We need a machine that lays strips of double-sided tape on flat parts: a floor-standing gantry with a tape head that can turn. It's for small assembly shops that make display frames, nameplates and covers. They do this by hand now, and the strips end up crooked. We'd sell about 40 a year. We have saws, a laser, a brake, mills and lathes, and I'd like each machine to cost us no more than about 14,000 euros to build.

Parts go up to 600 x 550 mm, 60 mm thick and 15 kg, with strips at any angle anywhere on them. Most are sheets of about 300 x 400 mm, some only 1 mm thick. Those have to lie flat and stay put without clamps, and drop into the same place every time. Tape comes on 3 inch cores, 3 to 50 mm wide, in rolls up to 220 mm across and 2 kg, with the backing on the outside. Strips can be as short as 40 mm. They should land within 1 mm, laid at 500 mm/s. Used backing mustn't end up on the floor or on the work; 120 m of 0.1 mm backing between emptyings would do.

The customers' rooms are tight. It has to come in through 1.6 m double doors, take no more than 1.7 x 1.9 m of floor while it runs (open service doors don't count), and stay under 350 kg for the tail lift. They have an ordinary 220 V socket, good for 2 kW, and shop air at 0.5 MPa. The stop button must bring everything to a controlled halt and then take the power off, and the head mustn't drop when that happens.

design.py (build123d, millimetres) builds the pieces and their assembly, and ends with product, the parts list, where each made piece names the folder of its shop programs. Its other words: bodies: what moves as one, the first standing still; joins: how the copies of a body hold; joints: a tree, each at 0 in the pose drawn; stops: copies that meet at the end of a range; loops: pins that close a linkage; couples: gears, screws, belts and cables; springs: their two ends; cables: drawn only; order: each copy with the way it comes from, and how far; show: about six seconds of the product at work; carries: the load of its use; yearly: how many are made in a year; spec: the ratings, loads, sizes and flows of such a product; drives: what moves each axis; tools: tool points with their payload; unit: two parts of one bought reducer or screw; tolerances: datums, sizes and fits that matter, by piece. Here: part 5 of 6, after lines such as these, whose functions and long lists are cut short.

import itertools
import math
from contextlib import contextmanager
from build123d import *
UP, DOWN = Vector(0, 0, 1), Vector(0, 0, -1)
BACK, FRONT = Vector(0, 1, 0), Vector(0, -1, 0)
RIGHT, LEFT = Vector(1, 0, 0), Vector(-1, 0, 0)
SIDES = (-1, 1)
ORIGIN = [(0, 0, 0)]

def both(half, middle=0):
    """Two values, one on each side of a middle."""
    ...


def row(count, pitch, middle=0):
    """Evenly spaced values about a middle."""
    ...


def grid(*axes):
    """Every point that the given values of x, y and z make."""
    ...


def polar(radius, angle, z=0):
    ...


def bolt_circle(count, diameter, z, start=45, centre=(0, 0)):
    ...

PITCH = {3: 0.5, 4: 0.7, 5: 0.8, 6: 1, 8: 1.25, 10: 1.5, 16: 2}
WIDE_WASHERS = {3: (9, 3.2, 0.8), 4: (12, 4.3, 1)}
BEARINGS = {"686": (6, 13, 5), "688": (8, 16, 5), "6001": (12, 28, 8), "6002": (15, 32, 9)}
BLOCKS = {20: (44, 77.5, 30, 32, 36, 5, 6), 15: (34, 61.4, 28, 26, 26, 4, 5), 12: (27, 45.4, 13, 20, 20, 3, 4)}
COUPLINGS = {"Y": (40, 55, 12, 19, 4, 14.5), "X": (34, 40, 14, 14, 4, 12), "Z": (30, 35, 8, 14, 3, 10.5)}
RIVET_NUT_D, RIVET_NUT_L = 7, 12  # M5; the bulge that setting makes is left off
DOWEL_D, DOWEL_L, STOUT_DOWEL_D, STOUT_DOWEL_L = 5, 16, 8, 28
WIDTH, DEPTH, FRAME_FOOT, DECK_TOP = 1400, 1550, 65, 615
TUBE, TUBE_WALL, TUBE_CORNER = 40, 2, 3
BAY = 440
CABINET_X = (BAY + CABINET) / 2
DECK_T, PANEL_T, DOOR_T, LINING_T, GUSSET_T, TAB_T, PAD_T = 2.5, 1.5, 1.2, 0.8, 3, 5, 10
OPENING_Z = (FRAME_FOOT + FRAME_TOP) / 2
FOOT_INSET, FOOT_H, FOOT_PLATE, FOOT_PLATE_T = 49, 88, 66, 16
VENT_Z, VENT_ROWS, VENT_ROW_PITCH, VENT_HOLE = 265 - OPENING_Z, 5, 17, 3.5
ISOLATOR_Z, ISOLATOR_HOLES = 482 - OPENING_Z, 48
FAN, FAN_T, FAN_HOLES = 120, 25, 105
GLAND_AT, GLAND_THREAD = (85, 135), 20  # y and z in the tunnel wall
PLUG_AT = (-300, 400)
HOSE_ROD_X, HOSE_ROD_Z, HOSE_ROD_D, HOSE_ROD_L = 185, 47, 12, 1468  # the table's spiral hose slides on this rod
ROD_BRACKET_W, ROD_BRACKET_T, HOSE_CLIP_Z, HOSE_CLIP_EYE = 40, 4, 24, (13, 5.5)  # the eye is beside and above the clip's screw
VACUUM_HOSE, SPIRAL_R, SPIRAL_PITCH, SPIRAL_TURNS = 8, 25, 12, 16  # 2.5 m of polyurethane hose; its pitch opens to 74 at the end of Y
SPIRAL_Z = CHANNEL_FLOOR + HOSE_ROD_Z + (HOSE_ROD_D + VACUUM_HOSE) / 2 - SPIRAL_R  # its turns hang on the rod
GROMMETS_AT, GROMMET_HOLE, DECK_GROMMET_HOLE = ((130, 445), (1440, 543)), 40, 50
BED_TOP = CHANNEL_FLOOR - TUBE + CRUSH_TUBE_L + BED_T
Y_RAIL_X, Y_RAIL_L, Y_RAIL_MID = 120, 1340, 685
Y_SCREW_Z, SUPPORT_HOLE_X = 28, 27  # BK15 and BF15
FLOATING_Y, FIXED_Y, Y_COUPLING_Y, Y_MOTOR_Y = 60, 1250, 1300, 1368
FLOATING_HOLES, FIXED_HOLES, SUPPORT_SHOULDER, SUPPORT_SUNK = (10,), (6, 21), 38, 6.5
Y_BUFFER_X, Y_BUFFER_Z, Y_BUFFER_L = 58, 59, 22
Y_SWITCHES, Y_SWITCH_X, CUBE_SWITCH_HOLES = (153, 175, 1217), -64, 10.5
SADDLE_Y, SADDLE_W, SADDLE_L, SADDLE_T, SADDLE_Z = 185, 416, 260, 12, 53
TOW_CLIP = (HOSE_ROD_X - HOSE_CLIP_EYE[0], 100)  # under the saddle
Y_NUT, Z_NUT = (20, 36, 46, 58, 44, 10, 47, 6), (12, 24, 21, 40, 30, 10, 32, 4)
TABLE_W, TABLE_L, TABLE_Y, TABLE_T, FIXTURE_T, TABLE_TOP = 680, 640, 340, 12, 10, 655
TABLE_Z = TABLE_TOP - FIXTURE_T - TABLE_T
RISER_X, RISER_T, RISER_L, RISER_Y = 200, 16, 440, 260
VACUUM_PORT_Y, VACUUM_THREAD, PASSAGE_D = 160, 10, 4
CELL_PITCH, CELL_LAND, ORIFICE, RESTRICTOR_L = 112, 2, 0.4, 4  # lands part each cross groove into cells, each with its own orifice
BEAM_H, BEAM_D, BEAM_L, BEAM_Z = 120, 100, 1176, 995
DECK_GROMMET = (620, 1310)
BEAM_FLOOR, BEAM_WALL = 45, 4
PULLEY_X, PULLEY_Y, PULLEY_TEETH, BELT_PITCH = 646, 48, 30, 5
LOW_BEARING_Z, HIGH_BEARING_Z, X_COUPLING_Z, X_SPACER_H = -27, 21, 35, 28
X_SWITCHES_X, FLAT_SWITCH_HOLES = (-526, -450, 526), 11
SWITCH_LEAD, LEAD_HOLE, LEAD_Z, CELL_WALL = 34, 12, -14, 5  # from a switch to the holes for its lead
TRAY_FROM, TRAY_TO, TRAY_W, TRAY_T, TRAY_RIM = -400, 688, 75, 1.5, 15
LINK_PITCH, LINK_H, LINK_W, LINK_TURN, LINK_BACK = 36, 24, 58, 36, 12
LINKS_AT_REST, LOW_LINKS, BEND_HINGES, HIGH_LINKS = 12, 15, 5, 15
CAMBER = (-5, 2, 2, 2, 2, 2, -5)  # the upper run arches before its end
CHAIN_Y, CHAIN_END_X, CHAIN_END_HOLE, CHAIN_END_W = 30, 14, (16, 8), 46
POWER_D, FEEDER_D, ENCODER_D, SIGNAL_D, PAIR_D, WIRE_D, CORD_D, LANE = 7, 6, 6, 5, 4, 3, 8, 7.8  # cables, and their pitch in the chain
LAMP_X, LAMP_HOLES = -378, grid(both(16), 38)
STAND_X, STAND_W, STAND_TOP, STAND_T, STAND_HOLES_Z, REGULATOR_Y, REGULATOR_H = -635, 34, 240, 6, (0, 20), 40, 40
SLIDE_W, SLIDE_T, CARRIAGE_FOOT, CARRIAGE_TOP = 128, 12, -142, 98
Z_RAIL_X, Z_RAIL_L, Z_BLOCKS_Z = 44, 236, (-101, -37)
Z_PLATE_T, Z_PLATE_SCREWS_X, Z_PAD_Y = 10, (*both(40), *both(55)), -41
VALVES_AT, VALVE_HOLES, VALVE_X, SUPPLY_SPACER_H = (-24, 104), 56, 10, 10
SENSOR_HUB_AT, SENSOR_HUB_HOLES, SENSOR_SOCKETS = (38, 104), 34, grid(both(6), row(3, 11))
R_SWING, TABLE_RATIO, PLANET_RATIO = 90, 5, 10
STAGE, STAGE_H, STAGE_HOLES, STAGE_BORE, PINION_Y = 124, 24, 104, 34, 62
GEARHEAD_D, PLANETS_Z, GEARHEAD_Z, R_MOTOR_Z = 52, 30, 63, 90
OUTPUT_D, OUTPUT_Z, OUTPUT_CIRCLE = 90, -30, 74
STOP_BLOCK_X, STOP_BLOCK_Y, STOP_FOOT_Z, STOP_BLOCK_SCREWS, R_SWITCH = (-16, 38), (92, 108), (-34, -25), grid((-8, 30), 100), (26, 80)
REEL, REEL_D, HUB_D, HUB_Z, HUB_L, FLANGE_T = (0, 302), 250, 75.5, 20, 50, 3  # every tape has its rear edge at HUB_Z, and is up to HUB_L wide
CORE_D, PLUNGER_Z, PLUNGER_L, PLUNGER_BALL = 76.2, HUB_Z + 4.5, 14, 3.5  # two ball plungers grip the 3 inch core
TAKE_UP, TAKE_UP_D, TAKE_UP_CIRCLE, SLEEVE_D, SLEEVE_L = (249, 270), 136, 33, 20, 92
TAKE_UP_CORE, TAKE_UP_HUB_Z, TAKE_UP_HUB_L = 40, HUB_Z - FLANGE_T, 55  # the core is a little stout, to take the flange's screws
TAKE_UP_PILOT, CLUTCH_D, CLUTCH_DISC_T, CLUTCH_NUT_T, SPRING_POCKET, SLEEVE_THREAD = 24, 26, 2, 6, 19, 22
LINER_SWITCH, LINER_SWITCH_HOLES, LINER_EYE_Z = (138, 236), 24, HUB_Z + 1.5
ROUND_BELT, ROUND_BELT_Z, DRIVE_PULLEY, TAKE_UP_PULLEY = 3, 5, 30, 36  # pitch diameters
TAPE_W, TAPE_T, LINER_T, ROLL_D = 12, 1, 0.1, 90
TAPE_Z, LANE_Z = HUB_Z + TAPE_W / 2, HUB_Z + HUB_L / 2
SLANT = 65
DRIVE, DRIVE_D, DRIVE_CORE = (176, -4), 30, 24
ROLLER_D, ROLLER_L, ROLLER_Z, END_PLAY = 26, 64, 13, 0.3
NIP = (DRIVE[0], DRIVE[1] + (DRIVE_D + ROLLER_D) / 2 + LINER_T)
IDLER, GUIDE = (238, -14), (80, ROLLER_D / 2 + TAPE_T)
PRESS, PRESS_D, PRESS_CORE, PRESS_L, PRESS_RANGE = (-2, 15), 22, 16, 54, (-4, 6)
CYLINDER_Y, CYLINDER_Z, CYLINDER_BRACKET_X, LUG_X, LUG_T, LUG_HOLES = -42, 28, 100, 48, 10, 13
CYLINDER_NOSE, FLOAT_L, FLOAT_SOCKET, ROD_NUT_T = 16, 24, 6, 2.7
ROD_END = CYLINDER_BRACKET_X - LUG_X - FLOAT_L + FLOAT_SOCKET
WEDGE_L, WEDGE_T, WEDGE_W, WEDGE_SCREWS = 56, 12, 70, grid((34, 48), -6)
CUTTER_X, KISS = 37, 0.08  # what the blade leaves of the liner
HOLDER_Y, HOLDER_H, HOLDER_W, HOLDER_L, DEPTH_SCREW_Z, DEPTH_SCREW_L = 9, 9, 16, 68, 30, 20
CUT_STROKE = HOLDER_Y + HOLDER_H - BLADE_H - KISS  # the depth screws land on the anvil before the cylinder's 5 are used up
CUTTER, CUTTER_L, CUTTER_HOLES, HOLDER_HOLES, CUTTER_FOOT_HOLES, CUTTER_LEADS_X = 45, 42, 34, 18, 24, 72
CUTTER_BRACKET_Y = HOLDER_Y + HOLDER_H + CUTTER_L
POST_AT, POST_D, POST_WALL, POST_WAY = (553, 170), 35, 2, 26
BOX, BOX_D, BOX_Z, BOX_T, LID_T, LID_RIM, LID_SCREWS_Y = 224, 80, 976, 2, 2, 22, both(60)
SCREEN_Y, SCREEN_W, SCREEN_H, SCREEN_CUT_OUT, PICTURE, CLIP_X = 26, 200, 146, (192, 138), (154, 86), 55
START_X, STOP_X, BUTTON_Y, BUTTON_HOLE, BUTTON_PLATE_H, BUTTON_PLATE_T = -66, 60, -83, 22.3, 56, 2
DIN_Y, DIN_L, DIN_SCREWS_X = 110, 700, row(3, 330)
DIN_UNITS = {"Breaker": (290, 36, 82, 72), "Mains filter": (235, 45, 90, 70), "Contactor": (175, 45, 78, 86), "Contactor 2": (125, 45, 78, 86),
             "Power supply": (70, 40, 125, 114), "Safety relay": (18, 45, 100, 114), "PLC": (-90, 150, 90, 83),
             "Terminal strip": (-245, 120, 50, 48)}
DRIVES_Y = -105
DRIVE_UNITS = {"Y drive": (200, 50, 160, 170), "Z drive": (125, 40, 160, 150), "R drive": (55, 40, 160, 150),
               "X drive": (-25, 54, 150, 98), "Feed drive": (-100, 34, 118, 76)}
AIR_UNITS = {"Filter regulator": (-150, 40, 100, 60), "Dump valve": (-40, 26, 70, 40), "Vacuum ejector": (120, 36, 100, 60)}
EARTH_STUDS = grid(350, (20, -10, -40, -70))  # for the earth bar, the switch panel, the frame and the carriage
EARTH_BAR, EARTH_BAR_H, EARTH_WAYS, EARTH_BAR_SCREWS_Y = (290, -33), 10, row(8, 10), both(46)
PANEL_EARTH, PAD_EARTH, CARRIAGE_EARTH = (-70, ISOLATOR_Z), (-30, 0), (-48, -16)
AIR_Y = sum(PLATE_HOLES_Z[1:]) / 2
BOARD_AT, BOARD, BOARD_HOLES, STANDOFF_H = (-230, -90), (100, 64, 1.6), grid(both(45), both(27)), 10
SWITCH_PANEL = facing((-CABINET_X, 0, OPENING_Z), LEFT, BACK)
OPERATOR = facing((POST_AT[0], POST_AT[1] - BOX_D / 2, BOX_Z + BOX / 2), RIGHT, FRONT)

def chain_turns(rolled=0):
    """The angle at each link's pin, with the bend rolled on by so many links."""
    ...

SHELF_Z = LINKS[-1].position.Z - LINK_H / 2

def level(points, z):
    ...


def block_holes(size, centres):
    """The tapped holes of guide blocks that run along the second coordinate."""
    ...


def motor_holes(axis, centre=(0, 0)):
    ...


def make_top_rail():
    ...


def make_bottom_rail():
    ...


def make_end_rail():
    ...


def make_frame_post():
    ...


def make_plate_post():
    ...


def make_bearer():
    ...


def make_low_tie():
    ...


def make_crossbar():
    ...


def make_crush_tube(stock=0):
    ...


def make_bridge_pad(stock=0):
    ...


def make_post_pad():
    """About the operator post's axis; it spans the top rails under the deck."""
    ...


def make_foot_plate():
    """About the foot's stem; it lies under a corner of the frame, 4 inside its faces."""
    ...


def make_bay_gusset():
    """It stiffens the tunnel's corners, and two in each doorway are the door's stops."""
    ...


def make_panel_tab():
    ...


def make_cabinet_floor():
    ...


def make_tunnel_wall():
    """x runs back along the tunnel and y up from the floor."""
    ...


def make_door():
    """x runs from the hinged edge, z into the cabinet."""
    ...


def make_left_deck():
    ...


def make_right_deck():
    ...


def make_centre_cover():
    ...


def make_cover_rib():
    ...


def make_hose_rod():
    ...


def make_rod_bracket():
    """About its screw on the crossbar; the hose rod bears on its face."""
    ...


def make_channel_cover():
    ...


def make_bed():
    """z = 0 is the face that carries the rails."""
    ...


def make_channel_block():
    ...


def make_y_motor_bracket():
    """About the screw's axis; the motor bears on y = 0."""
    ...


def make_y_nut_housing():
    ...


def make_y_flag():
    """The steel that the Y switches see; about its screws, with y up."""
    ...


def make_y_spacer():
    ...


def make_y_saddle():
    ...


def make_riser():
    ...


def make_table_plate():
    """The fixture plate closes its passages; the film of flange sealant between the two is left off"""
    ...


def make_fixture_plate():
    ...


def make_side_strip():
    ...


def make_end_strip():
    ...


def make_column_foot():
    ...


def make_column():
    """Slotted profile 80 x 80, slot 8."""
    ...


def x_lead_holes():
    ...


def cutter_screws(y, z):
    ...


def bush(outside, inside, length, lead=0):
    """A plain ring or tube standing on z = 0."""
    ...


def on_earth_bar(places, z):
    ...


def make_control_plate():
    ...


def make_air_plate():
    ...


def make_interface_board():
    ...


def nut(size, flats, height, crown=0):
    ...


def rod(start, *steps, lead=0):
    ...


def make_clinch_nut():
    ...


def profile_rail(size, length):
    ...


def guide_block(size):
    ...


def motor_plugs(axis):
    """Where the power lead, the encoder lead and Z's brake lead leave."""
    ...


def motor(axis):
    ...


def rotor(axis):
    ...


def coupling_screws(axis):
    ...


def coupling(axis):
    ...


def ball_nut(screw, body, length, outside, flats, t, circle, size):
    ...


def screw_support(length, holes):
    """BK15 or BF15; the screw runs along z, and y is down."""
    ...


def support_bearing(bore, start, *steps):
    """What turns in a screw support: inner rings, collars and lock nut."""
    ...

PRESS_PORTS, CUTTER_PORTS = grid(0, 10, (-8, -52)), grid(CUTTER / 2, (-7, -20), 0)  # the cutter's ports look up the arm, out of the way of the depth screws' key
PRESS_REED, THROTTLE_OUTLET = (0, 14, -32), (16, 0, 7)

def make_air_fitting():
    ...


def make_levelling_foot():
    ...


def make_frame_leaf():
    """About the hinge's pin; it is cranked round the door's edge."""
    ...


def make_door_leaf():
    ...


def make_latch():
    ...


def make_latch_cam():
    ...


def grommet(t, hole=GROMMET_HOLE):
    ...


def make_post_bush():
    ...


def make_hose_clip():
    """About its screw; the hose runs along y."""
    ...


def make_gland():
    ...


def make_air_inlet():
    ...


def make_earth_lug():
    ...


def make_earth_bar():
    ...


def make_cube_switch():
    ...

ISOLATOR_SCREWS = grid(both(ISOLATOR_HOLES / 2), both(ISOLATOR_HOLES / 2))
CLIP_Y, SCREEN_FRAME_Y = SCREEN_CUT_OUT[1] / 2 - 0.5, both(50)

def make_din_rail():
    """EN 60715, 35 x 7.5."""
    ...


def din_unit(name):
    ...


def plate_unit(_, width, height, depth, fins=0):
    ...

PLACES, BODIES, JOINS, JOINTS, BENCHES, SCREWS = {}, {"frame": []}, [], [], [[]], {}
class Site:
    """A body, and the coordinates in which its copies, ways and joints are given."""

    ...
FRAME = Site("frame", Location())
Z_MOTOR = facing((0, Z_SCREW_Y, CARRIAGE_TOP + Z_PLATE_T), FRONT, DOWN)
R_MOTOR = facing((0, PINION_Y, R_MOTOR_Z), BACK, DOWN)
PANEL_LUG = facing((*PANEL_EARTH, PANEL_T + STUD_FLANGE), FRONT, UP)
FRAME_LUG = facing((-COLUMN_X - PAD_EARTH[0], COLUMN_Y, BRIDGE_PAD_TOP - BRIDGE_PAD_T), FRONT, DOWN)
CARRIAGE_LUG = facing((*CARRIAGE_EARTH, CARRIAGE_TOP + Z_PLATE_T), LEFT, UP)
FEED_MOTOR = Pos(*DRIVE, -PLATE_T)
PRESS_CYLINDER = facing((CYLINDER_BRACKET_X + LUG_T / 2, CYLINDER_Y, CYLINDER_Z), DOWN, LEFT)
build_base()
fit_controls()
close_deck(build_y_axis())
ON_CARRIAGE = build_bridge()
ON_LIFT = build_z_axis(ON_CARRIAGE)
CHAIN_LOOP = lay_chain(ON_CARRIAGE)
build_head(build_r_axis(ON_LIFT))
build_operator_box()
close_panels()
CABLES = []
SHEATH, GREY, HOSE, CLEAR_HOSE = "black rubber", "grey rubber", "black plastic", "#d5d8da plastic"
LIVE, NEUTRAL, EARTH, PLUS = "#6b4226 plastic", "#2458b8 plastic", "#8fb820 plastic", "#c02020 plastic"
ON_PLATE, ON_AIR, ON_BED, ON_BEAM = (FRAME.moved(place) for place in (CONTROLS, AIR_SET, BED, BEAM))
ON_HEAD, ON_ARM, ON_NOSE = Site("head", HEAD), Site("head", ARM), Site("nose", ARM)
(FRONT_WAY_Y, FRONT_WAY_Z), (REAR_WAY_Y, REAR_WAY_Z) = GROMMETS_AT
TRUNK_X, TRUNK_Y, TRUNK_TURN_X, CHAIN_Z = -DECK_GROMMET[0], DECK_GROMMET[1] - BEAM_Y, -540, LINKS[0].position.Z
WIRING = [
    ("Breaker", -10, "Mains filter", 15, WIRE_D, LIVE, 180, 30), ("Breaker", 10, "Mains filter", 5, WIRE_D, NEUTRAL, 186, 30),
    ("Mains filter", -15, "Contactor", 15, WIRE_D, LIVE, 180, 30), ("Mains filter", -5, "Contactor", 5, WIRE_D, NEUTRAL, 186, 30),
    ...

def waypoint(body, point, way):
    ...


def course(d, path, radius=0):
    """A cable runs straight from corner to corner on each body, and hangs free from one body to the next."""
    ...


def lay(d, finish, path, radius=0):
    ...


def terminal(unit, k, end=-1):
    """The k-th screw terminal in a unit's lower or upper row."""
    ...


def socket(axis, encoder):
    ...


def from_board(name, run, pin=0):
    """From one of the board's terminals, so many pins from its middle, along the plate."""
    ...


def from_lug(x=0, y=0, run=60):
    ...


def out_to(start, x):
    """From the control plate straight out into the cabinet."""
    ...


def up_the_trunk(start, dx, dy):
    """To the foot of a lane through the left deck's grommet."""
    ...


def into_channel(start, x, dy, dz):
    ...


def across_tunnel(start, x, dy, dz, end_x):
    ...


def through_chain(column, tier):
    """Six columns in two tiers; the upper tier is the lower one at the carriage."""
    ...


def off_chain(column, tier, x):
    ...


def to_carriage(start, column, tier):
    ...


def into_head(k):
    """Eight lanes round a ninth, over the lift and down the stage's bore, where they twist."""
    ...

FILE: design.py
def wire_controls():
    def entry(unit, dx, run):
        x, _, height, _ = {**DIN_UNITS, **DRIVE_UNITS}[unit]
        y = DIN_Y if unit in DIN_UNITS else DRIVES_Y
        return x + dx, y + math.copysign(height / 2, run - y)

    wall, inside = -BAY / 2, FRAME.moved(SWITCH_PANEL * Pos(0, ISOLATOR_Z, PANEL_T))
    floor = FRAME.path((*PLUG_AT, 12), (PLUG_AT[0], PLUG_AT[1] - 50, 12), (wall + 115, -50, 12), (wall + 85, -25, FRAME_FOOT + TUBE + 8),
                       (wall + 56, *GLAND_AT), (-CABINET_X + 70, *GLAND_AT))
    lay(CORD_D, SHEATH, floor + inside.path((0, -280, 100), (0, -16, 100), (0, -16, 60)))
    for k, (finish, end) in enumerate(((LIVE, terminal("Breaker", 0, 1)), (NEUTRAL, terminal("Breaker", 2, 1)))):
        lay(WIRE_D, finish, inside.path((12 - 12 * k, 16, 60), (12 - 12 * k, 16, 100)) + out_to([end], 12 * k - 12 - CABINET_X)[::-1])
    lay(WIRE_D, EARTH, inside.path((-12, 16, 60), (-12, 16, 100)) + out_to(on_earth_bar(EARTH_WAYS[-1:], EARTH_BAR_H), 12 - CABINET_X)[::-1])
    for first, dx, second, other_dx, d, finish, run, z in WIRING:
        a, b = entry(first, dx, run), entry(second, other_dx, run)
        lay(d, finish, ON_PLATE.path(*level([a, *grid((a[0], b[0]), run) * (a[0] != b[0]), b], z)))
    for name, pin, unit, dx, run in (("supply", 0, "Safety relay", 7, 108), ("inputs", 0, "PLC", -60, 70), ("inputs", 1, "Z drive", -2, 60)):
        start, (x, y, z) = from_board(name, run, pin)
        end = entry(unit, dx, y)
        lay(PAIR_D, GREY, ON_PLATE.path(start, (x, y, z), (end[0], y, z), (*end, z)))
    fan = FRAME.moved(SWITCH_PANEL).path(*grid(-FAN / 2 + 4, VENT_Z + 40, (120, PANEL_T + FAN_T)))
    lay(PAIR_D, GREY, out_to([terminal("Terminal strip", 0)], -CABINET_X + 56) + fan)


def wire_earth():
    *to_drives, to_plate, to_supply, to_filter, _ = on_earth_bar(EARTH_WAYS, EARTH_BAR_H)
    for (x, y, z), (u, _, _, depth) in zip(to_drives, DRIVE_UNITS.values()):
        lay(WIRE_D, EARTH, ON_PLATE.path((x, y, z), *grid((x, u), y, 185), (u, y, depth)))
    for start, unit in ((to_supply, "Power supply"), (to_filter, "Mains filter")):
        end = terminal(unit, -1)
        lay(WIRE_D, EARTH, ON_PLATE.path(start, *level([start, end], 125), end))
    lug = from_lug(*EARTH_STUDS[0], 30)
    lay(WIRE_D, EARTH, ON_PLATE.path(*lug, *level([lug[-1], to_plate], 40), to_plate))
    panel, frame, carriage = (from_lug(*stud) for stud in EARTH_STUDS[1:])
    lay(WIRE_D, EARTH, FRAME.moved(SWITCH_PANEL * PANEL_LUG).path(*from_lug(), (60, 0, 150)) + ON_PLATE.path(*panel)[::-1])
    drop = FRAME_LUG.position.Z - OPENING_Z - frame[0][1]
    lay(WIRE_D, EARTH, out_to(frame, FRAME_LUG.position.X) + FRAME.moved(FRAME_LUG).path(*from_lug(), (60, 0, drop))[::-1])
    turn = off_chain(-1.5, -1, CARRIAGE_EARTH[0] - 42)
    way = ON_CARRIAGE.path(turn, (turn[0], CARRIAGE_EARTH[1], turn[2])) + ON_CARRIAGE.moved(CARRIAGE_LUG).path(*from_lug(run=42))[::-1]
    lay(WIRE_D, EARTH, to_carriage(carriage, -1.5, -1) + way)


def wire_base():
    for encoder, (_, plug, z) in enumerate(motor_plugs("Y")):
        lay((8, ENCODER_D)[encoder], SHEATH, into_channel([socket("Y", encoder)], -480, both(8)[encoder], 7) + ON_BED.path(*grid((-110, -plug), Y_MOTOR_Y - z, Y_SCREW_Z)))
    for k, y in enumerate(Y_SWITCHES):
        x, gap, z = Y_SWITCH_X - 29 + 4 * k, Y_MOTOR_Y + 12, 2 + 4 * k
        way = [(Y_SWITCH_X - 9, y, z), (x, y, z), (x, gap, z), (-165, gap, z), (-165, REAR_WAY_Y + 4 * k - 4, REAR_WAY_Z - 8 - BED_TOP)]
        lay(WIRE_D, GREY, into_channel([terminal("PLC", k)], -380 - 4 * k, 4 * k - 4, -8) + ON_BED.path(*way[::-1]))
    box, post_x = FRAME.moved(OPERATOR), POST_AT[0]
    for d, start, k, inside in ((PAIR_D, terminal("PLC", 11, 1), -1, grid((-7, START_X + 10), BUTTON_Y, -BOX_D / 2)),
                                (SIGNAL_D, terminal("PLC", 12, 1), 0, [(0, -95, -BOX_D / 2), (0, -55, -22), (0, SCREEN_Y - CLIP_Y, -22)]),
                                (PAIR_D, terminal("Safety relay", 0, 1), 1, grid((7, STOP_X - 10), BUTTON_Y, -BOX_D / 2))):
        under = FRAME.path(*grid((post_x - 70, post_x + 7 * k), POST_AT[1], FRONT_WAY_Z - 7 * k))
        lay(d, GREY, across_tunnel([start], -410 + 7 * k, -4, -7 * k, post_x - 200) + under + box.path(*inside))
    for start, unit, dz in (([terminal("Safety relay", 0)], "Dump valve", 3), (from_board("vacuum", 25), "Vacuum ejector", -3)):
        u, _, _, depth = AIR_UNITS[unit]
        lay(PAIR_D, GREY, across_tunnel(start, -440 + 10 * dz, 4, dz, 360 - dz) + ON_AIR.path(*grid(u, AIR_Y, (100 - dz, depth))))
    u, _, height, depth = AIR_UNITS["Vacuum ejector"]
    vacuum_switch = ON_AIR.path(*grid(u, AIR_Y + height / 3, (110, depth)))
    lay(PAIR_D, GREY, across_tunnel([terminal("PLC", 7)], -440, 2, 12, 370) + vacuum_switch)


def wire_bridge():
    def on_trunk(start, dx, dy):
        return up_the_trunk(start, dx, dy) + ON_BEAM.path((TRUNK_X + dx, TRUNK_Y + dy, -150))

    for encoder, (_, plug, z) in enumerate(motor_plugs("X")):
        x, z, out = -PULLEY_X - plug, BEAM_H / 2 + X_SPACER_H - z, 25 + 8 * encoder
        way = [(x - out, BEAM_D + 20, 20), (x - out, PULLEY_Y, z), (x, PULLEY_Y, z)]
        lay((POWER_D, ENCODER_D)[encoder], SHEATH, on_trunk([socket("X", encoder)], -1.5 * LANE, LANE * (encoder - 0.5)) + ON_BEAM.path(*way))
    leads = [[(x - math.copysign(7, x), BEAM_FLOOR - 8, 0), (hole, BEAM_FLOOR - 8, 0), (hole, BEAM_FLOOR + 8, 0), (hole, BEAM_FLOOR + 21, LEAD_Z), (hole, BEAM_D + 14, LEAD_Z)]
             for x, hole in zip(X_SWITCHES_X, x_lead_holes())]
    lamp = grid(LAMP_X, BEAM_D + 25, (228, 0))
    leads.insert(2, lamp)
    for k, way in enumerate(leads):
        under = grid((way[-1][0], TRUNK_X + 40), way[-1][1], -38 - 4 * k)
        lay(PAIR_D if way is lamp else WIRE_D, GREY, on_trunk([terminal("PLC", 3 + k)], 1.5 * LANE, row(4, PAIR_D)[k]) + ON_BEAM.path(*way, *under)[::-1])


def wire_carriage():
    def to_z_motor(start, column, tier, lead, x):
        _, plug, z = motor_plugs("Z")[lead]
        return to_carriage(start, column, tier) + ON_CARRIAGE.path(off_chain(column, tier, x)) + ON_CARRIAGE.moved(Z_MOTOR).path((0, -x, z), (0, plug, z))

    for encoder, tier, d in ((0, 1, POWER_D), (1, -1, ENCODER_D)):
        lay(d, SHEATH, to_z_motor([socket("Z", encoder)], -2.5, tier, encoder, -66))
        (_, plug, z), turn = motor_plugs("R")[encoder], off_chain(-0.5, tier, -80)
        way = ON_LIFT.path(*grid((0, 38), 150, 60 + 8 * encoder)) + ON_LIFT.moved(R_MOTOR).path((0, plug + 36, z), (0, plug, z))
        lay(d, SHEATH, to_carriage([socket("R", encoder)], -0.5, tier) + ON_CARRIAGE.path(turn, (turn[0], -30, turn[2])) + way)
        (_, plug, z), turn = motor_plugs("feed")[encoder], off_chain(0.5, tier, -96)
        way = into_head(4 + encoder) + ON_ARM.moved(FEED_MOTOR).path((0, plug + 45, z), (0, plug, z))
        lay(d, SHEATH, to_carriage([socket("Feed", encoder)], 0.5, tier) + ON_CARRIAGE.path(turn, (turn[0], -75, turn[2] + 14), (-55, -75, turn[2] + 14)) + way)
    lay(SIGNAL_D, GREY, to_z_motor(from_board("brake", 25), -1.5, 1, 2, -73))
    (x, y), turn = SENSOR_HUB_AT, off_chain(1.5, 1, -95)
    lay(ENCODER_D, GREY, to_carriage([terminal("PLC", 0, 1)], 1.5, 1) + ON_CARRIAGE.path(turn, *level([(turn[0], y + 36), (x, y + 36), (x, y + 17)], turn[2])), 18.5)
    z_home, r_home, liner, blade, press = (ON_CARRIAGE.path(*grid(x + u, y + v, (SHELF_Z + 28, SHELF_Z + 46 + 4 * k))) for k, (u, v) in enumerate(SENSOR_SOCKETS[:5]))
    lay(WIRE_D, GREY, z_home + ON_CARRIAGE.path((-Z_RAIL_X, 20, SHELF_Z + 56), *grid(-Z_RAIL_X, Z_PAD_Y, (SHELF_Z + 56, CARRIAGE_TOP + Z_PLATE_T + 16))))
    loops = [ON_CARRIAGE.path(*grid(53 + 4 * k, (10, -25), SHELF_Z + 42)) for k in range(4)]
    (x, y), z = R_SWITCH, STOP_FOOT_Z[0] - 5
    lay(WIRE_D, GREY, r_home + loops[3] + ON_LIFT.path((72, 102, 70), (72, 102, z - 7), (x, 102, z), (x, y + 7, z)))
    x, y = LINER_SWITCH
    lay(WIRE_D, GREY, liner + loops[0] + into_head(7) + ON_HEAD.path(*grid(x, TAKE_UP[1] + 40, (-30, 10)), (x, y + 5, 10)))
    reed = grid((CUTTER_LEADS_X, CUTTER_X + CUTTER / 2), CUTTER_BRACKET_Y - 13.5, LANE_Z - 18)
    lay(WIRE_D, GREY, blade + loops[1] + into_head(6) + to_cutter(*reed))
    _, y, z = PRESS_REED
    lay(WIRE_D, GREY, press + loops[2] + into_head(8) + to_press(2, (0, y + 14, z), PRESS_REED))
    (x, y), turn = VALVES_AT, off_chain(1.5, -1, -70)
    lay(SIGNAL_D, GREY, to_carriage(from_board("valves", 25), 1.5, -1) + ON_CARRIAGE.path(turn, *grid((turn[0], x - VALVE_X - 6.5), y, SHELF_Z + SUPPLY_SPACER_H + 45)))


def to_cutter(*end):
    """Down behind the arm, and forward beside it."""
    x, y, _ = end[0]
    return ON_ARM.path((190, y, -90), (125, y, -60), (x, y, -30), *end)


def to_press(k, *end):
    """Down behind the feed motor, and forward past the plate's edge; the end is given on the cylinder."""
    return ON_ARM.path((225, -44 - 5 * k, -80)) + ON_ARM.moved(PRESS_CYLINDER).path((90, *end[0][1:]), *end)


def pipe_vacuum():
    """The table's hose rises through the clip on the front rod bracket, winds round the hose rod, and leaves through the clip under the saddle."""
    (u, _, _, depth), (beside, above) = AIR_UNITS["Vacuum ejector"], HOSE_CLIP_EYE
    y, z = (DEPTH - HOSE_ROD_L) / 2 + above, FRONT_WAY_Z - 10
    spiral = []
    for angle in range(0, 360 * SPIRAL_TURNS + 90, 40):
        across, up, _ = polar(SPIRAL_R, angle)
        spiral.append((Vector(HOSE_ROD_X + across, y + SPIRAL_PITCH * angle / 360, SPIRAL_Z + up), Vector(-up, SPIRAL_PITCH / math.tau, across).normalized()))
    first, last = spiral[0][0], spiral[-1][0]
    cabinet = ON_AIR.path(*grid(u, z - OPENING_Z, (depth, 125)), (FRONT_WAY_Y + 4 - DEPTH / 2, z - OPENING_Z, 125))
    channel = FRAME.path((HOSE_ROD_X - SPIRAL_R, FRONT_WAY_Y + 4, z), (first.X, y, z), first)
    x, y, z = TOW_CLIP[0] - beside, TABLE_Y + VACUUM_PORT_Y, BED_TOP + SADDLE_Z - above
    tail = FRAME.path(last, *grid(x, (last.Y + 2, last.Y + 30), z))
    table = Site("table", Location()).path(*grid(x, (SADDLE_Y + TOW_CLIP[1] - 6, y - 150), z), *grid(RISER_X, (y - 60, y), z), (RISER_X, y, TABLE_Z - 18))
    turns = [waypoint("frame", *mark) for mark in spiral[1:-1]]
    CABLES.append({"d": VACUUM_HOSE, "finish": HOSE, "through": course(VACUUM_HOSE, cabinet + channel) + turns + course(VACUUM_HOSE, tail + table)})


def pipe_air():
    def port(unit, side, out=0, up=0):
        x, width, _, _ = AIR_UNITS[unit]
        return (x + side * (width / 2 + out), AIR_Y + up, 18)

    inlet = FRAME.path(*grid((BAY / 2 + 9, BAY / 2 + 60), *GLAND_AT))
    lay(8, HOSE, inlet + ON_AIR.path(port("Filter regulator", -1, 60), port("Filter regulator", -1)))
    for first, second in (("Filter regulator", "Dump valve"), ("Dump valve", "Vacuum ejector")):
        lay(8, HOSE, ON_AIR.path(port(first, 1, up=20), port(second, -1, up=20)))
    pipe_vacuum()

    def along_beam(k, end_x):
        (x, y), beam_y, rest = DECK_GROMMET, TRAY_W + 15 + 8 * k, BEAM_H / 2 + 3.2
        riser = FRAME.path(*grid(x + 8 * k, y, (380 - 10 * k, BEAM_Z + 88)))
        return ON_AIR.path(*(port("Dump valve", 1, out, -15 * k) for out in (0, 40))) + riser + ON_BEAM.path((x - 20, beam_y, 88), *grid((x - 80, end_x), beam_y, rest))

    def to_valves(tier, dx, z):
        turn = off_chain(2.5, tier, -83 - 4 * tier)
        entry = ON_BEAM.path(*grid((TRAY_FROM - 70, TRAY_FROM), CHAIN_Y + 2.5 * LANE, CHAIN_Z + tier * LANE / 2))
        return entry + through_chain(2.5, tier) + ON_CARRIAGE.path(turn, *grid((turn[0], VALVES_AT[0] - dx), VALVES_AT[1] + 11, SHELF_Z + z))

    regulator = ON_BEAM.moved(Pos(STAND_X, BEAM_D + REGULATOR_Y, STAND_TOP - STAND_T - REGULATOR_H))
    lay(6, HOSE, along_beam(0, TRAY_FROM - 70) + to_valves(-1, VALVE_HOLES / 2 + 6, 6))
    lay(6, HOSE, along_beam(1, STAND_X + 100) + regulator.path((-6, 0, BEAM_H / 2 + 3.2 + STAND_T + REGULATOR_H - STAND_TOP), (-6, 0, 0)))
    lay(6, CLEAR_HOSE, regulator.path(*grid(6, 0, (0, -85))) + to_valves(1, VALVE_X + 8, 12 + SUPPLY_SPACER_H / 2))
    out, _, up = THROTTLE_OUTLET
    ends = [*(into_head(k) + to_press(k, (out, y + up, z)) for k, (_, y, z) in enumerate(PRESS_PORTS)),
            *(into_head(2 + k) + to_cutter((CUTTER_X + x + up, CUTTER_BRACKET_Y + y, LANE_Z - out)) for k, (x, y, _) in enumerate(CUTTER_PORTS))]
    for (side, z), end in zip(grid(SIDES, both(2.5, SHELF_Z + 32)), ends):
        x, y = VALVES_AT[0] + VALVE_X * side, VALVES_AT[1] - 15
        lay(4, CLEAR_HOSE, ON_CARRIAGE.path((x, y, z), (x, y - 20, z), *grid(44 + 3 * side, (22, -25), z)) + end)


def thread_web(t, finish, *wheels):
    """Tape or liner passes wheels, each a site, a centre and a radius; a positive one is passed anticlockwise."""
    through = []
    for pair in zip(wheels, wheels[1:]):
        (_, first, r0), (_, second, r1) = pair
        span = Vector(second) - Vector(first)
        heading = math.degrees(math.atan2(span.Y, span.X) - math.asin((r1 - r0) / span.length))
        through += [[site.body, site.point(*(Vector(centre) + Vector(polar(r, heading - 90, TAPE_Z)))), site.way(Vector(polar(1, heading)))] for site, centre, r in pair]
    CABLES.append({"d": t, "finish": finish, "through": through})

def thread_tape():
    """The roll has its liner outside, so it unwinds clockwise, and the adhesive touches only the guide and press rollers; the nip draws the spent liner."""
    roll, hub = (Vector(centre).rotate(Axis.Z, -SLANT) for centre in (REEL, TAKE_UP))
    roller = (ROLLER_D + TAPE_T) / 2
    thread_web(TAPE_T, "white plastic", (ON_ARM, roll, -(ROLL_D + TAPE_T) / 2), (ON_ARM, NIP, roller), (ON_ARM, GUIDE, -roller),
               (ON_ARM, (4, GUIDE[1]), -roller), (ON_NOSE, PRESS, -(PRESS_D + TAPE_T) / 2))
    thread_web(LINER_T, "white plastic", (ON_ARM, (0.6, -1), 0.8), (ON_ARM, (29, 4 - WEDGE_T), 4.3), (ON_ARM, (WEDGE_L - 1, 4 - WEDGE_T), 4.3),
               (ON_ARM, DRIVE, -(DRIVE_D + LINER_T) / 2), (ON_ARM, IDLER, ROLLER_D / 2 + LINER_T), (ON_ARM, hub, -TAKE_UP_CORE / 2 - LINER_T))


wire_controls()
wire_base()
wire_bridge()
wire_carriage()
wire_earth()
pipe_air()
thread_tape()


# ================================================================ materials, finishes and catalogue names
ALU, SHEET_ALU, PROFILE, MILD, DC01, STAINLESS, ACETAL = "aluminium 6061-T6", "aluminium 5052-H32", "aluminium 6063-T6", "mild steel S235", "steel DC01", "stainless steel 304", "acetal (POM)"
WHITE, BLACK = "#e2e3e0 paint", "black plastic"
MADE = {
    (MILD, WHITE): ["Top rail", "Bottom rail", "End rail", "Frame post", "Plate post", "Bearer", "Low tie", "Crossbar", "Crush tube", "Bridge pad", "Foot plate",
                    "Post pad", "Bay gusset", "Panel tab", "Left deck", "Right deck", "Cover rib"],
    (DC01, WHITE): ["Cabinet floor", "Tunnel wall", "Plain panel", "Vent panel", "Switch panel", "Door", "Centre cover"],
    (DC01, "#a9aba8 paint"): ["Channel cover"],
    (DC01, "#d6d4d1 paint"): ["Operator box", "Box floor", "Box lid", "Button plate"],
    (MILD, "zinc steel"): ["Chain bracket", "Belt clamp", "Regulator stand", "Rod bracket", "Y flag", "R cam"],
    ("galvanised steel DX51D", "zinc steel"): ["Control plate", "Air plate"],
    (PROFILE, "aluminium"): ["Column", "Beam"],
    (SHEET_ALU, "aluminium"): ["Side strip", "End strip", "Beam cover", "Chain tray", "Reel bar"],
    (ALU, "aluminium"): ["Bed", "Channel block", "Y motor bracket", "Y nut housing", "Y spacer", "Y saddle", "Riser", "Table plate", "Fixture plate",
                         "Column foot", "Drive block", "Return block", "X motor spacer", "X saddle", "Carriage plate", "Z bearing block", "Z motor plate",
                         "Z stop plate", "Z nut housing", "Z spacer", "Lift plate", "Stage bracket", "Stage gusset", "Neck", "Hanger", "Head plate",
                         "Side arm", "Slanted arm", "Cylinder bracket", "Rod lug", "Nose plate", "Cutter bracket", "Blade holder", "Press roller",
                         "Guide roller", "Drive roller", "Nip lever", "Spring block", "Reel housing", "Bearing spacer", "Reel hub", "Reel collar",
                         "Take-up sleeve", "Post base", "Post flange", "Hose rod", "R stop block", "Nip roller"],
    ("steel C45", "steel"): ["Pulley shaft", "Return axle"],
    ("alloy steel 42CrMo4", "blackened steel"): ["Press pin", "Roller pin", "Idler pin", "Take-up pin", "Reel shaft"],  # the bar is bought quenched and tempered
    (STAINLESS, "stainless steel"): ["Drag disc", "Clutch disc"],
    (STAINLESS, "chrome"): ["Operator post"],
    ("tool steel O1", "steel"): ["Peel wedge", "Blade"],
    ("spring steel", "steel"): ["Drag spring", "Clutch spring", "Nip spring", "Liner clip"],
    (ACETAL, BLACK): ["Roller cap", "Edge guide", "Take-up hub"],
    ("acrylic", "#2a7fd8 clear"): ["Supply flange", "Take-up flange"],
    ("silicone", "grey rubber"): ["Press sleeve"],
    ("rubber NBR", "#c4c4c0 rubber"): ["Drive sleeve"],
    ("rubber NBR", "black rubber"): ["Stop sleeve"],
    ("felt", "grey felt"): ["Drag washer", "Clutch washer"],
    ("FR4", "green"): ["Interface board"],
}


def threads(points, way, size, length, male=False, pitch=None):
    """Threads that begin at the points and run against the way."""
    return [{"male": male, "d": size, "pitch": pitch or PITCH[size], "from": list(p), "to": list(Vector(p) - way * length)} for p in points]


def bought(name, material, finish, grams=None, tapped=None, **words):
    return {"bought": name, "material": material, "finish": finish, **({"grams": grams} if grams else {}), **({"threads": tapped} if tapped else {}), **words}


def guide(axis, size, name):
    _, _, top, _, _, thread, depth = BLOCKS[size]
    return {f"{axis} rail": bought(name, "steel", "steel"),
            f"{axis} block": bought(name, "steel", "steel", tapped=threads(level(block_holes(size, [(0, 0)]), top), UP, thread, depth))}


def drive_motor(axis, name, case_grams, rotor_grams):
    return {f"{axis} motor": bought(name, "steel", "black paint", case_grams), f"{axis} rotor": bought(name, "steel", "steel", rotor_grams)}


REDUCER = "hollow rotary table 124 with crossed-roller bearing, 5:1, and planetary gearbox 10:1, reducer 50:1"
CHAIN = "cable drag chain 19 x 48, pitch 36"
TOUCH = "7 inch touch panel 24 V 8 W"
PLUNGER = "ball spring plunger M6 x 14, travel 1, 19 to 28 N, with locking patch"
MAIN_SWITCH = "rotary isolator switch, 2 pole, 230 V 20 A"
BOUGHT = {
    **{piece: {"bought": name, "finish": "blackened steel"} for piece, name in SCREWS.items()},
    **{f"{ring} ring {number}": {"bought": f"BEARING {number}"} for number in BEARINGS for ring in ("Inner", "Outer")},
    **{piece: {"bought": name} for piece, name in (
        ("Washer M8", "ISO7089 M8"), ("Washer M10", "ISO7089 M10"), ("Lock nut M8", "ISO7040 M8"), ("Lock nut M10", "ISO7040 M10"),
        ("Nut M4", "ISO4032 M4"), ("Nut M5", "ISO4032 M5"), ("Foot nut", "ISO4035 M16"), ("Clinch nut", "CLINCH M4"),
        ("Spring screw", "ISO4017 M4x30"), ("Washer M4", "ISO7089 M4"), ("Lock nut M4", "ISO10511 M4"), ("Depth nut", "ISO4035 M4x0.5"), ("Cylinder nut", "ISO4035 M10x1"),
        ("Stop pin", "ISO2338 5x24"), ("Dowel", f"ISO2338 {DOWEL_D}x{DOWEL_L}"), ("Stout dowel", f"ISO2338 {STOUT_DOWEL_D}x{STOUT_DOWEL_L}"), ("Stop pad", "FOOT 10x3"),
        ("Rod nut", "ISO4035 M5"), ("Wave washer", "DIN137 M4"), ("Stud", "STUD M4x35"), ("Earth stud", "STUD M5x12"), ("Standoff", f"STANDOFF M3x{STANDOFF_H}"))},
    **{f"Wide washer M{size}": bought(f"wide washer ISO 7093 size {size}", "steel", "zinc steel") for size in WIDE_WASHERS},
    "Shoulder screw": bought("shoulder screw ISO 7379 8 x 12, M6", "steel", "blackened steel", tapped=threads(ORIGIN, UP, 6, 9, True)),
    "Rivet nut": bought("knurled flush rivet nut M5", "steel", "zinc steel", tapped=threads(ORIGIN, DOWN, 5, RIVET_NUT_L)),
    "Weld stud": bought("weld stud M5 x 10 for the earth wire", MILD, "copper", tapped=threads([(0, 0, 10)], UP, 5, 10, True)),
    "Slot nut": bought("slot nut M8 for slot 8", "steel", "zinc steel", tapped=threads([(0, -0.5, 0)], BACK, 8, 10.5)),
    "Column cap": bought("profile end cap 80 x 80", "PA6", BLACK),
    "Key": bought("parallel key DIN 6885 A 5 x 5 x 20", "steel", "steel"),
    "Clutch nut": bought("slotted lock nut KM4, M20 x 1", "steel", "blackened steel", tapped=threads(ORIGIN, DOWN, SLEEVE_D, CLUTCH_NUT_T, pitch=1)),
    "Plunger body": bought(PLUNGER, "steel", "blackened steel", tapped=threads([(0, 0, -0.5)], UP, 6, PLUNGER_L, True)),
    "Plunger ball": bought(PLUNGER, "steel", "steel"),
    "Depth screw": bought("adjusting screw M4 x 0.5 x 20 with hardened tip", "steel", "blackened steel", tapped=threads(ORIGIN, UP, 4, DEPTH_SCREW_L, True, 0.5)),
    "Restrictor": bought("screw-in orifice M3, 0.4 bore", "brass", "chrome", tapped=threads(ORIGIN, DOWN, 3, RESTRICTOR_L, True)),
    **guide("Y", 20, "profile rail guide HGR20 x 1340 with HGH20CA blocks"),
    **guide("X", 15, "profile rail guide HGR15 x 1170 with HGH15CA blocks"),
    **guide("Z", 15, "profile rail guide HGR15 x 236 with HGH15CA blocks"),
    **guide("Nose", 12, "miniature profile rail guide MGN12 x 70 with MGN12H block"),
    **drive_motor("Y", "AC servo motor 80 frame 220 V 750 W 2.39 N m 3000 rpm with 17-bit encoder", 1700, 800),
    **drive_motor("X", "closed-loop stepper motor NEMA 34 8.5 N m with encoder", 2900, 1200),
    **drive_motor("Z", "AC servo motor 60 frame 220 V 200 W 0.64 N m 3000 rpm with 17-bit encoder and 24 V brake 1.3 N m", 900, 400),
    **drive_motor("R", "AC servo motor 40 frame 220 V 100 W 0.32 N m 3000 rpm with 17-bit encoder", 420, 180),
    **drive_motor("Feed", "closed-loop stepper motor NEMA 23 1.2 N m with encoder", 520, 190),
    **{f"{axis} coupling": bought(f"servo jaw coupling {d} x {length}, bores {a} and {b}, clamp hubs", "aluminium", "aluminium",
                                  tapped=threads([(x, -0.6, z) for x, _, z in coupling_screws(axis)], BACK, screw, 9))
       for axis, (d, length, a, b, screw, _) in COUPLINGS.items()},
    **{f"Y ball {part}": bought("ball screw 20 x 20, C7, ends machined for BK15 and BF15", "steel", "steel") for part in ("screw", "nut")},
    **{f"Z ball {part}": bought("ball screw 12 x 5, C7, end machined for FK10", "steel", "steel") for part in ("screw", "nut")},
    **{f"Fixed {part}": bought("support unit BK15, paired angular-contact bearings with lock nut", "steel", "blackened steel") for part in ("support", "bearing")},
    **{f"Floating {part}": bought("support unit BF15, floating ball bearing", "steel", "blackened steel") for part in ("support", "bearing")},
    **{piece: bought("support unit FK10, paired angular-contact bearings with lock nut", "steel", "blackened steel") for piece in ("Z support", "Z support bearing")},
    "Buffer": bought("rubber buffer 20 x 22 with M6 stud", "rubber", "black rubber", tapped=threads(ORIGIN, UP, 6, 9, True)),
    "X buffer": bought("rubber buffer 15 x 20 with M4 stud", "rubber", "black rubber", tapped=threads(ORIGIN, UP, 4, 9, True)),
    "Pulley": bought("timing pulley HTD 5M, 30 teeth, for a 20 mm belt, bore 15 H7 with keyway", "aluminium", "aluminium", tapped=threads([(0, -21, 0)], FRONT, 4, 11)),
    **{f"Return {part}": bought("idler pulley HTD 5M, 30 teeth, for a 20 mm belt, on two ball bearings, bore 12", metal, metal)
       for part, metal in (("pulley", "aluminium"), ("hub", "steel"))},
    "X belt": bought("toothed belt HTD 5M, 20 wide, steel cords, cut to length", "rubber", "black rubber"),
    "Round belt": bought("round belt 3 mm, polyurethane, endless", "rubber", "black rubber"),
    "Stage case": bought(REDUCER, "aluminium", "#16181f paint", 900, threads(grid(both(STAGE_HOLES / 2), both(STAGE_HOLES / 2), 0), UP, 6, 18)),
    "Stage table": bought(REDUCER, "steel", "steel", 1100, threads(bolt_circle(4, OUTPUT_CIRCLE, OUTPUT_Z, 0), DOWN, 5, 12)),
    "Stage pinion": bought(REDUCER, "steel", "steel"),
    "Gearhead": bought(REDUCER, "steel", "steel", tapped=threads(level(motor_holes("R"), R_MOTOR_Z), UP, 4, 9)),
    "Sun gear": bought(REDUCER, "steel", "steel", tapped=threads([(10, 0, R_MOTOR_Z - 10)], RIGHT, 4, 6)),
    "Chain link": bought(CHAIN, "PA6", BLACK),
    "Chain end": bought(CHAIN, "PA6", BLACK),
    "Cable clamp": bought("strain-relief cable clip for a drag chain's end", "PA6", BLACK),
    "Press cylinder": bought("air cylinder 16 bore x 10 stroke, double acting, with reed switch", "aluminium", "aluminium",
                             tapped=threads(ORIGIN, DOWN, 10, CYLINDER_NOSE, True, 1) + threads(PRESS_PORTS, BACK, 5, 5)),
    "Press rod": bought("air cylinder 16 bore x 10 stroke, double acting, with reed switch", "steel", "steel", tapped=threads([(0, 0, ROD_END)], UP, 5, 10, True)),
    "Floating joint": bought("floating joint M5 for a piston rod", "steel", "zinc steel",
                             tapped=threads(ORIGIN, UP, 5, LUG_T, True) + threads([(0, 0, FLOAT_L)], UP, 5, FLOAT_SOCKET + 1)),
    "Cutter cylinder": bought("guided compact air cylinder 32 bore x 5 stroke with reed switch", "aluminium", "aluminium",
                              tapped=threads(cutter_screws(0, 0), BACK, 6, 10) + threads(CUTTER_PORTS, RIGHT, 5, 5)),
    "Cutter rod": bought("guided compact air cylinder 32 bore x 5 stroke with reed switch", "steel", "steel",
                         tapped=threads(grid(0, -CUTTER_L, both(HOLDER_HOLES / 2)), FRONT, 4, 6)),
    "Speed controller": bought("meter-out speed controller, elbow M5 for 4 mm tube", "brass", BLACK, tapped=threads(ORIGIN, UP, 5, 4, True)),
    "Air fitting": bought("push-in fitting M10 x 1 for 8 mm tube", "brass", BLACK, tapped=threads(ORIGIN, UP, VACUUM_THREAD, 7, True, 1)),
    "Valve manifold": bought("manifold with two 5/2 solenoid valves 24 V 2 W and one individual supply spacer", "aluminium", "#c9cbc4 plastic", 180),
    "Sensor hub": bought("terminal box with six M8 sockets, 24 V 2 A", "PA6", "#c9cbc4 plastic"),
    "Mains plug": bought("mains plug with earth pin, 250 V 16 A", "PVC", BLACK),
    "Earth lug": bought("ring terminal M5 for the earth wire", "copper", "zinc steel"),
    "Earth bar": bought("earth bar with eight screw terminals", "brass", "brass"),
    "Press regulator": bought("miniature pressure regulator 0.05 to 0.5 MPa", "aluminium", "aluminium", 70, threads(ORIGIN, DOWN, 16, 12, True, 1)),
    "Regulator knob": bought("miniature pressure regulator 0.05 to 0.5 MPa", "PA6", BLACK),
    "Regulator nut": bought("panel nut M16 x 1", "brass", "copper", tapped=threads(ORIGIN, DOWN, 16, 7, pitch=1)),
    "Filter regulator": bought("filter regulator G1/4, 0.5 MPa", "aluminium", "grey plastic", 300),
    "Dump valve": bought("3/2 solenoid dump valve 24 V 2 W", "aluminium", "aluminium", 130),
    "Vacuum ejector": bought("multistage vacuum ejector 100 l/min with solenoid valve 24 V 1 W and vacuum switch", "PA6", BLACK, 450),
    "Levelling foot": bought("levelling foot 80, M16", "steel", "chrome", 430, threads([(0, 0, FOOT_H)], UP, 16, FOOT_H - 37, True)),
    "Foot pad": bought("levelling foot 80, M16", "rubber", "#c8703c rubber"),
    "Frame leaf": bought("concealed weld-on hinge 40", MILD, WHITE),
    "Door leaf": bought("concealed weld-on hinge 40", MILD, WHITE),
    "Latch": bought("flush snap-in cabinet latch with detent", "zinc", "chrome", 150),
    "Latch cam": bought("flush snap-in cabinet latch with detent", "steel", "zinc steel"),
    "Wall grommet": bought("grommet 40 for thin sheet", "rubber", "black rubber"),
    "Deck grommet": bought("grommet 50 for 2.5 mm sheet", "rubber", "black rubber"),
    "Lead grommet": bought("grommet 12 for a 5 mm wall", "rubber", "black rubber"),
    "Box grommet": bought("grommet 26 for a 5 mm wall", "rubber", "black rubber"),
    "Post bush": bought("push-in grommet for a 26 hole", "rubber", "black rubber"),
    "Hose clip": bought("P-clip for 8 mm hose", "steel", "zinc steel"),
    "Gland": bought("cable gland M20 x 1.5", "PA6", BLACK, tapped=threads(ORIGIN, UP, GLAND_THREAD, 10, True, 1.5)),
    "Air inlet": bought("bulkhead air coupler M20 x 1.5 for 8 mm tube", "brass", "chrome", tapped=threads(ORIGIN, UP, GLAND_THREAD, 10, True, 1.5)),
    "Gland nut": bought("gland lock nut M20 x 1.5", "PA6", BLACK, tapped=threads(ORIGIN, DOWN, GLAND_THREAD, 5, pitch=1.5)),
    "Clamp lever": bought("adjustable clamp lever M6 x 19", "zinc", "black paint", tapped=threads(ORIGIN, DOWN, 6, 19, True)),
    "Tape roll": bought("roll of double-sided tape 12 wide on a 3 inch core, liner outside", "card", "white plastic", prop=True),
    "Y switch": bought("inductive proximity switch SN04, 24 V, home and limit", "ABS", "#e0a020 plastic"),
    "Flat switch": bought("flat inductive proximity switch, 24 V, home and limit", "ABS", "#e0a020 plastic"),
    "Z switch": bought("inductive home switch M8 x 1, range 6 on all metals, 24 V", "brass", "chrome", tapped=threads(ORIGIN, UP, 8, Z_PLATE_T + 2, True, 1)),
    "Liner switch": bought("photoelectric switch for a broken liner, 24 V", "ABS", "grey plastic"),
    "Signal lamp": bought("LED signal lamp 50 on a pole, 24 V 2 W", "aluminium", "#c4bebe plastic", 260),
    "Lamp lens": bought("LED signal lamp 50 on a pole, 24 V 2 W", "PC", "#f6f8c0 plastic", 70),
    "Fan": bought("fan 120 x 25, 24 V 3 W", "PBT-GF30", BLACK),
    "Isolator": bought(MAIN_SWITCH, "PA6", BLACK, 150, threads(level(ISOLATOR_SCREWS, 0), DOWN, 4, 12)),
    "Isolator plate": bought(MAIN_SWITCH, "PC", "#f2b412 plastic"),
    "Isolator knob": bought(MAIN_SWITCH, "PC", "#b81414 plastic"),
    "Touch panel": bought(TOUCH, "ABS", "#a2a4a3 plastic", 520),
    "Screen frame": bought(TOUCH, "PC", "#55595b plastic"),
    "Screen": bought(TOUCH, "glass", "#bcd8f8 plastic"),
    "Panel clip": bought("panel mounting clip with screw", "steel", "zinc steel"),
    "Start button": bought("push button 22 mm, green, 24 V 2 A", "PA6", "chrome", tapped=threads(ORIGIN, UP, 22, 16, True, 1)),
    "Start head": bought("push button 22 mm, green, 24 V 2 A", "PC", "#0f7a4c plastic"),
    "Stop button": bought("emergency stop button 22 mm, two break contacts, 24 V 2 A", "PA6", "chrome", tapped=threads(ORIGIN, UP, 22, 16, True, 1)),
    "Stop head": bought("emergency stop button 22 mm, two break contacts, 24 V 2 A", "PC", "#9c1c2c plastic"),
    "Button nut": bought("button nut M22 x 1", "PA6", BLACK, tapped=threads(ORIGIN, DOWN, 22, 5, pitch=1)),
    "DIN rail": bought("DIN rail 35 x 7.5", "steel", "zinc steel"),
    "Breaker": bought("circuit breaker, 2 pole, 230 V D10", "PA6", "white plastic", 220),
    "Mains filter": bought("mains filter 230 V 16 A", "steel", "zinc steel", 350),
    "Contactor": bought("contactor 230 V 18 A with mirror contact, coil 24 V", "PA6", "dark grey plastic", 350),
    "Power supply": bought("power supply 230 V to 24 V 5 A 120 W", "aluminium", "aluminium", 600),
    "Safety relay": bought("two-channel safety relay 24 V with instant and delayed contacts", "PA6", "yellow plastic", 300),
    "PLC": bought("PLC 24 V 10 W with five pulse outputs", "ABS", "dark grey plastic", 600),
    "Terminal strip": bought("terminal blocks with earth terminal, 230 V 24 A", "PA6", "grey plastic", 250),
    "Y drive": bought("servo driver 220 V 750 W, 14 A peak", "aluminium", "dark grey plastic", 1100),
    "Z drive": bought("servo driver 220 V 200 W, 6 A peak", "aluminium", "dark grey plastic", 800),
    "R drive": bought("servo driver 220 V 100 W, 4 A peak", "aluminium", "dark grey plastic", 800),
    "X drive": bought("closed-loop stepper driver 220 V 200 W, 6 A peak", "aluminium", "black paint", 750),
    "Feed drive": bought("closed-loop stepper driver 24 V 40 W, 4 A peak", "aluminium", "black paint", 280),
}
PIECES = {piece: {"folder": piece.lower().replace(" ", "_").replace("-", "_"), "material": material, "finish": finish}
          for (material, finish), pieces in MADE.items() for piece in pieces}
PIECES["Take-up sleeve"]["threads"] = threads([(0, 0, 1 + SLEEVE_L)], UP, SLEEVE_D, SLEEVE_THREAD, True, 1)
PIECES["Liner clip"]["flexible"] = True


def carriage_at(links):
    """The carriage moves two pitches for each link that the chain's bend rolls on."""
    turns = list(zip(chain_turns(links), chain_turns()))
    return {"X": 2 * LINK_PITCH * links, **{f"chain {k}": turns[k][0] - turns[k][1] for k in range(LINKS_AT_REST, len(turns) - len(CAMBER))}}


def tape_fed(length):
    turning = {"feed": -DRIVE_D, "nip roller": ROLLER_D, "guide roller": -ROLLER_D, "idler": ROLLER_D, "press roller": -PRESS_D, "supply reel": -ROLL_D, "clutch": -TAKE_UP_CORE}
    angles = {joint: math.degrees(2 * length / diameter) for joint, diameter in turning.items()}
    return {**angles, "clutch": angles["clutch"] - angles["feed"] * DRIVE_PULLEY / TAKE_UP_PULLEY}


ACROSS_STRIP, ALONG_STRIP = 7 * 2 * LINK_PITCH, 520
FEED_ON, RUN_ON = 30, 48  # after the cut the web feeds on until the strip's tail has left the liner, and the head runs on until it is pressed down
FEED_AHEAD = RUN_ON - FEED_ON  # as the head comes down, this brings the next strip's end under the roller
CUT_TAPE = [{"move": {"cut": CUT_STROKE}, "seconds": 0.1}, {"move": {"cut": 0}, "seconds": 0.1}]


def lay_across(links):
    fed = min(2 * LINK_PITCH * (links - 1) + FEED_AHEAD, ACROSS_STRIP)
    return {"move": {**carriage_at(links), **tape_fed(fed)}, "seconds": 0.16, "steady": True}


def lay_along(length, seconds):
    fed = min(length + FEED_AHEAD, ALONG_STRIP)
    return {"move": {"Y": 340 + length, **tape_fed(ACROSS_STRIP + fed)}, "seconds": seconds, "steady": True}


SHOW = [
    {"move": {"Z": 60, "press": PRESS_RANGE[0]}, "seconds": 0.5},
    {"move": {"Y": 520, **carriage_at(1)}, "seconds": 1.2},
    {"move": {"Z": 0, "press": -1.5, **tape_fed(FEED_AHEAD)}, "seconds": 0.5},
    *(lay_across(links) for links in (*range(2, 8), 8 - RUN_ON / (2 * LINK_PITCH))),
    *CUT_TAPE,
    lay_across(8 - FEED_AHEAD / (2 * LINK_PITCH)),
    lay_across(8),
    {"move": {"Z": 60, "press": 4}, "seconds": 0.5},
    {"move": {"R": -R_SWING, "Y": 340}, "seconds": 0.8},
    {"move": {"Z": -2, "press": -1.5, **tape_fed(ACROSS_STRIP + FEED_AHEAD)}, "seconds": 0.5},
    lay_along(ALONG_STRIP - RUN_ON, 1.1),
    *CUT_TAPE,
    lay_along(ALONG_STRIP - FEED_AHEAD, 0.16),
    lay_along(ALONG_STRIP, 0.16),
    {"move": {"Z": 60}, "seconds": 0.5},
]


def placed(name, piece):
    return [place * piece for place in PLACES[name]]


if __name__ == "__main__":
    assembly = Compound(children=[
        *placed("Bottom rail", make_bottom_rail()),  # Bottom rail
        *placed("End rail", make_end_rail()),  # End rail
        *placed("Foot plate", make_foot_plate()),  # Foot plate
        *placed("Cabinet floor", make_cabinet_floor()),  # Cabinet floor
        *placed("Frame post", make_frame_post()),  # Frame post
        *placed("Plate post", make_plate_post()),  # Plate post
        *placed("Rivet nut", bush(RIVET_NUT_D, 5, RIVET_NUT_L)),  # Rivet nut
        *placed("Top rail", make_top_rail()),  # Top rail
        *placed("Bearer", make_bearer()),  # Bearer
        *placed("Bridge pad", make_bridge_pad()),  # Bridge pad
        *placed("Panel tab", make_panel_tab()),  # Panel tab
        *placed("Tunnel wall", make_tunnel_wall()),  # Tunnel wall
        *placed("Crossbar", make_crossbar()),  # Crossbar
        *placed("Crush tube", make_crush_tube()),  # Crush tube
        *placed("Low tie", make_low_tie()),  # Low tie
        *placed("Post pad", make_post_pad()),  # Post pad
        *placed("Bay gusset", make_bay_gusset()),  # Bay gusset
        *placed("Frame leaf", make_frame_leaf()),  # Frame leaf
        *placed("Door leaf", make_door_leaf()),  # Door leaf
        *placed("Door", make_door()),  # Door
        *placed("Latch", make_latch()),  # Latch
        *placed("Latch cam", make_latch_cam()),  # Latch cam
        *placed("Hose rod", make_hose_rod()),  # Hose rod
        *placed("Rod bracket", make_rod_bracket()),  # Rod bracket
        *placed("Hose clip", make_hose_clip()),  # Hose clip
        *placed("Post bush", make_post_bush()),  # Post bush
        *placed("Earth lug", make_earth_lug()),  # Earth lug
        *placed("Levelling foot", make_levelling_foot()),  # Levelling foot
        *placed("Foot pad", rod(0, (80, 8), lead=1.5)),  # Foot pad
        *placed("Foot nut", nut(16, 24, 8)),  # Foot nut
        *placed("Wall grommet", grommet(LINING_T)),  # Wall grommet
        *placed("Gland", make_gland()),  # Gland
        *placed("Gland nut", nut(GLAND_THREAD, 26, 5)),  # Gland nut
        *placed("Air inlet", make_air_inlet()),  # Air inlet
        *placed("Control plate", make_control_plate()),  # Control plate
        *placed("Clinch nut", make_clinch_nut()),  # Clinch nut
        *placed("Standoff", bush(4.2, 3, STANDOFF_H)),  # Standoff
        *placed("Interface board", make_interface_board()),  # Interface board
        *placed("Earth stud", rod(0, (5, 12))),  # Earth stud
        *placed("Nut M5", nut(5, 8, 4.7)),  # Nut M5
        *placed("Earth bar", make_earth_bar()),  # Earth bar
        *placed("DIN rail", make_din_rail()),  # DIN rail
        *placed("Breaker", din_unit("Breaker")),  # Breaker
        *placed("Mains filter", din_unit("Mains filter")),  # Mains filter
        *placed("Contactor", din_unit("Contactor")),  # Contactor
        *placed("Power supply", din_unit("Power supply")),  # Power supply
        *placed("Safety relay", din_unit("Safety relay")),  # Safety relay
        *placed("PLC", din_unit("PLC")),  # PLC
        *placed("Terminal strip", din_unit("Terminal strip")),  # Terminal strip
        *placed("Y drive", plate_unit(*DRIVE_UNITS["Y drive"], fins=5)),  # Y drive
        *placed("Z drive", plate_unit(*DRIVE_UNITS["Z drive"], fins=5)),  # Z drive
        *placed("R drive", plate_unit(*DRIVE_UNITS["R drive"], fins=5)),  # R drive
        *placed("X drive", plate_unit(*DRIVE_UNITS["X drive"], fins=5)),  # X drive
        *placed("Feed drive", plate_unit(*DRIVE_UNITS["Feed drive"], fins=5)),  # Feed drive
        *placed("Air plate", make_air_plate()),  # Air plate
        *placed("Filter regulator", plate_unit(*AIR_UNITS["Filter regulator"])),  # Filter regulator
        *placed("Dump valve", plate_unit(*AIR_UNITS["Dump valve"])),  # Dump valve
        *placed("Vacuum ejector", plate_unit(*AIR_UNITS["Vacuum ejector"])),  # Vacuum ejector
        *placed("Bed", make_bed()),  # Bed
        *placed("Dowel", rod(0, (DOWEL_D, DOWEL_L), lead=0.5)),  # Dowel
        *placed("Y rail", profile_rail(20, Y_RAIL_L)),  # Y rail
        *placed("Y block", guide_block(20)),  # Y block
        *placed("Y ball screw", rod(FLOATING_Y - 2, (15, FLOATING_Y + 20), (Y_NUT[0], FIXED_Y - 5), (15, Y_COUPLING_Y - 3), (12, Y_COUPLING_Y + 22), lead=0.5)),  # Y ball screw
        *placed("Y ball nut", ball_nut(*Y_NUT)),  # Y ball nut
        *placed("Y nut housing", make_y_nut_housing()),  # Y nut housing
        *placed("Y flag", make_y_flag()),  # Y flag
        *placed("Floating bearing", support_bearing(15, 5, (31.9, 14), (23.6, 20))),  # Floating bearing
        *placed("Floating support", screw_support(20, FLOATING_HOLES)),  # Floating support
        *placed("Fixed bearing", support_bearing(15, -5, (23.6, 3.05), (31.9, 23.95), (23.6, 32), (26, 42))),  # Fixed bearing
        *placed("Fixed support", screw_support(27, FIXED_HOLES)),  # Fixed support
        *placed("Y coupling", coupling("Y")),  # Y coupling
        *placed("Y motor bracket", make_y_motor_bracket()),  # Y motor bracket
        *placed("Y rotor", rotor("Y")),  # Y rotor
        *placed("Y motor", motor("Y")),  # Y motor
        *placed("Channel block", make_channel_block()),  # Channel block
        *placed("Buffer", rod(-9, (6, 0), (20, Y_BUFFER_L), lead=0.6)),  # Buffer
        *placed("Y switch", make_cube_switch()),  # Y switch
        *placed("Y spacer", make_y_spacer()),  # Y spacer
        *placed("Y saddle", make_y_saddle()),  # Y saddle
        *placed("Riser", make_riser()),  # Riser
        *placed("Washer M8", bush(16, 8.4, 1.6)),  # Washer M8
        *placed("Lock nut M8", nut(8, 13, 6.8, 2.4)),  # Lock nut M8
        *placed("Left deck", make_left_deck()),  # Left deck
        *placed("Right deck", make_right_deck()),  # Right deck
        *placed("Deck grommet", grommet(DECK_T, DECK_GROMMET_HOLE)),  # Deck grommet
        *placed("Centre cover", make_centre_cover()),  # Centre cover
        *placed("Cover rib", make_cover_rib()),  # Cover rib
        *placed("Channel cover", make_channel_cover()),  # Channel cover
        *placed("Table plate", make_table_plate()),  # Table plate
        *placed("Air fitting", make_air_fitting()),  # Air fitting
        *placed("Fixture plate", make_fixture_plate()),  # Fixture plate
        *placed("Restrictor", bush(3, ORIFICE, RESTRICTOR_L)),  # Restrictor
        *placed("Side strip", make_side_strip()),  # Side strip
        *placed("End strip", make_end_strip()),  # End strip
        *placed("Column foot", make_column_foot()),  # Column foot
        *placed("Column", make_column()),  # Column
        *placed("Stout dowel", rod(0, (STOUT_DOWEL_D, STOUT_DOWEL_L), lead=0.8)),  # Stout dowel
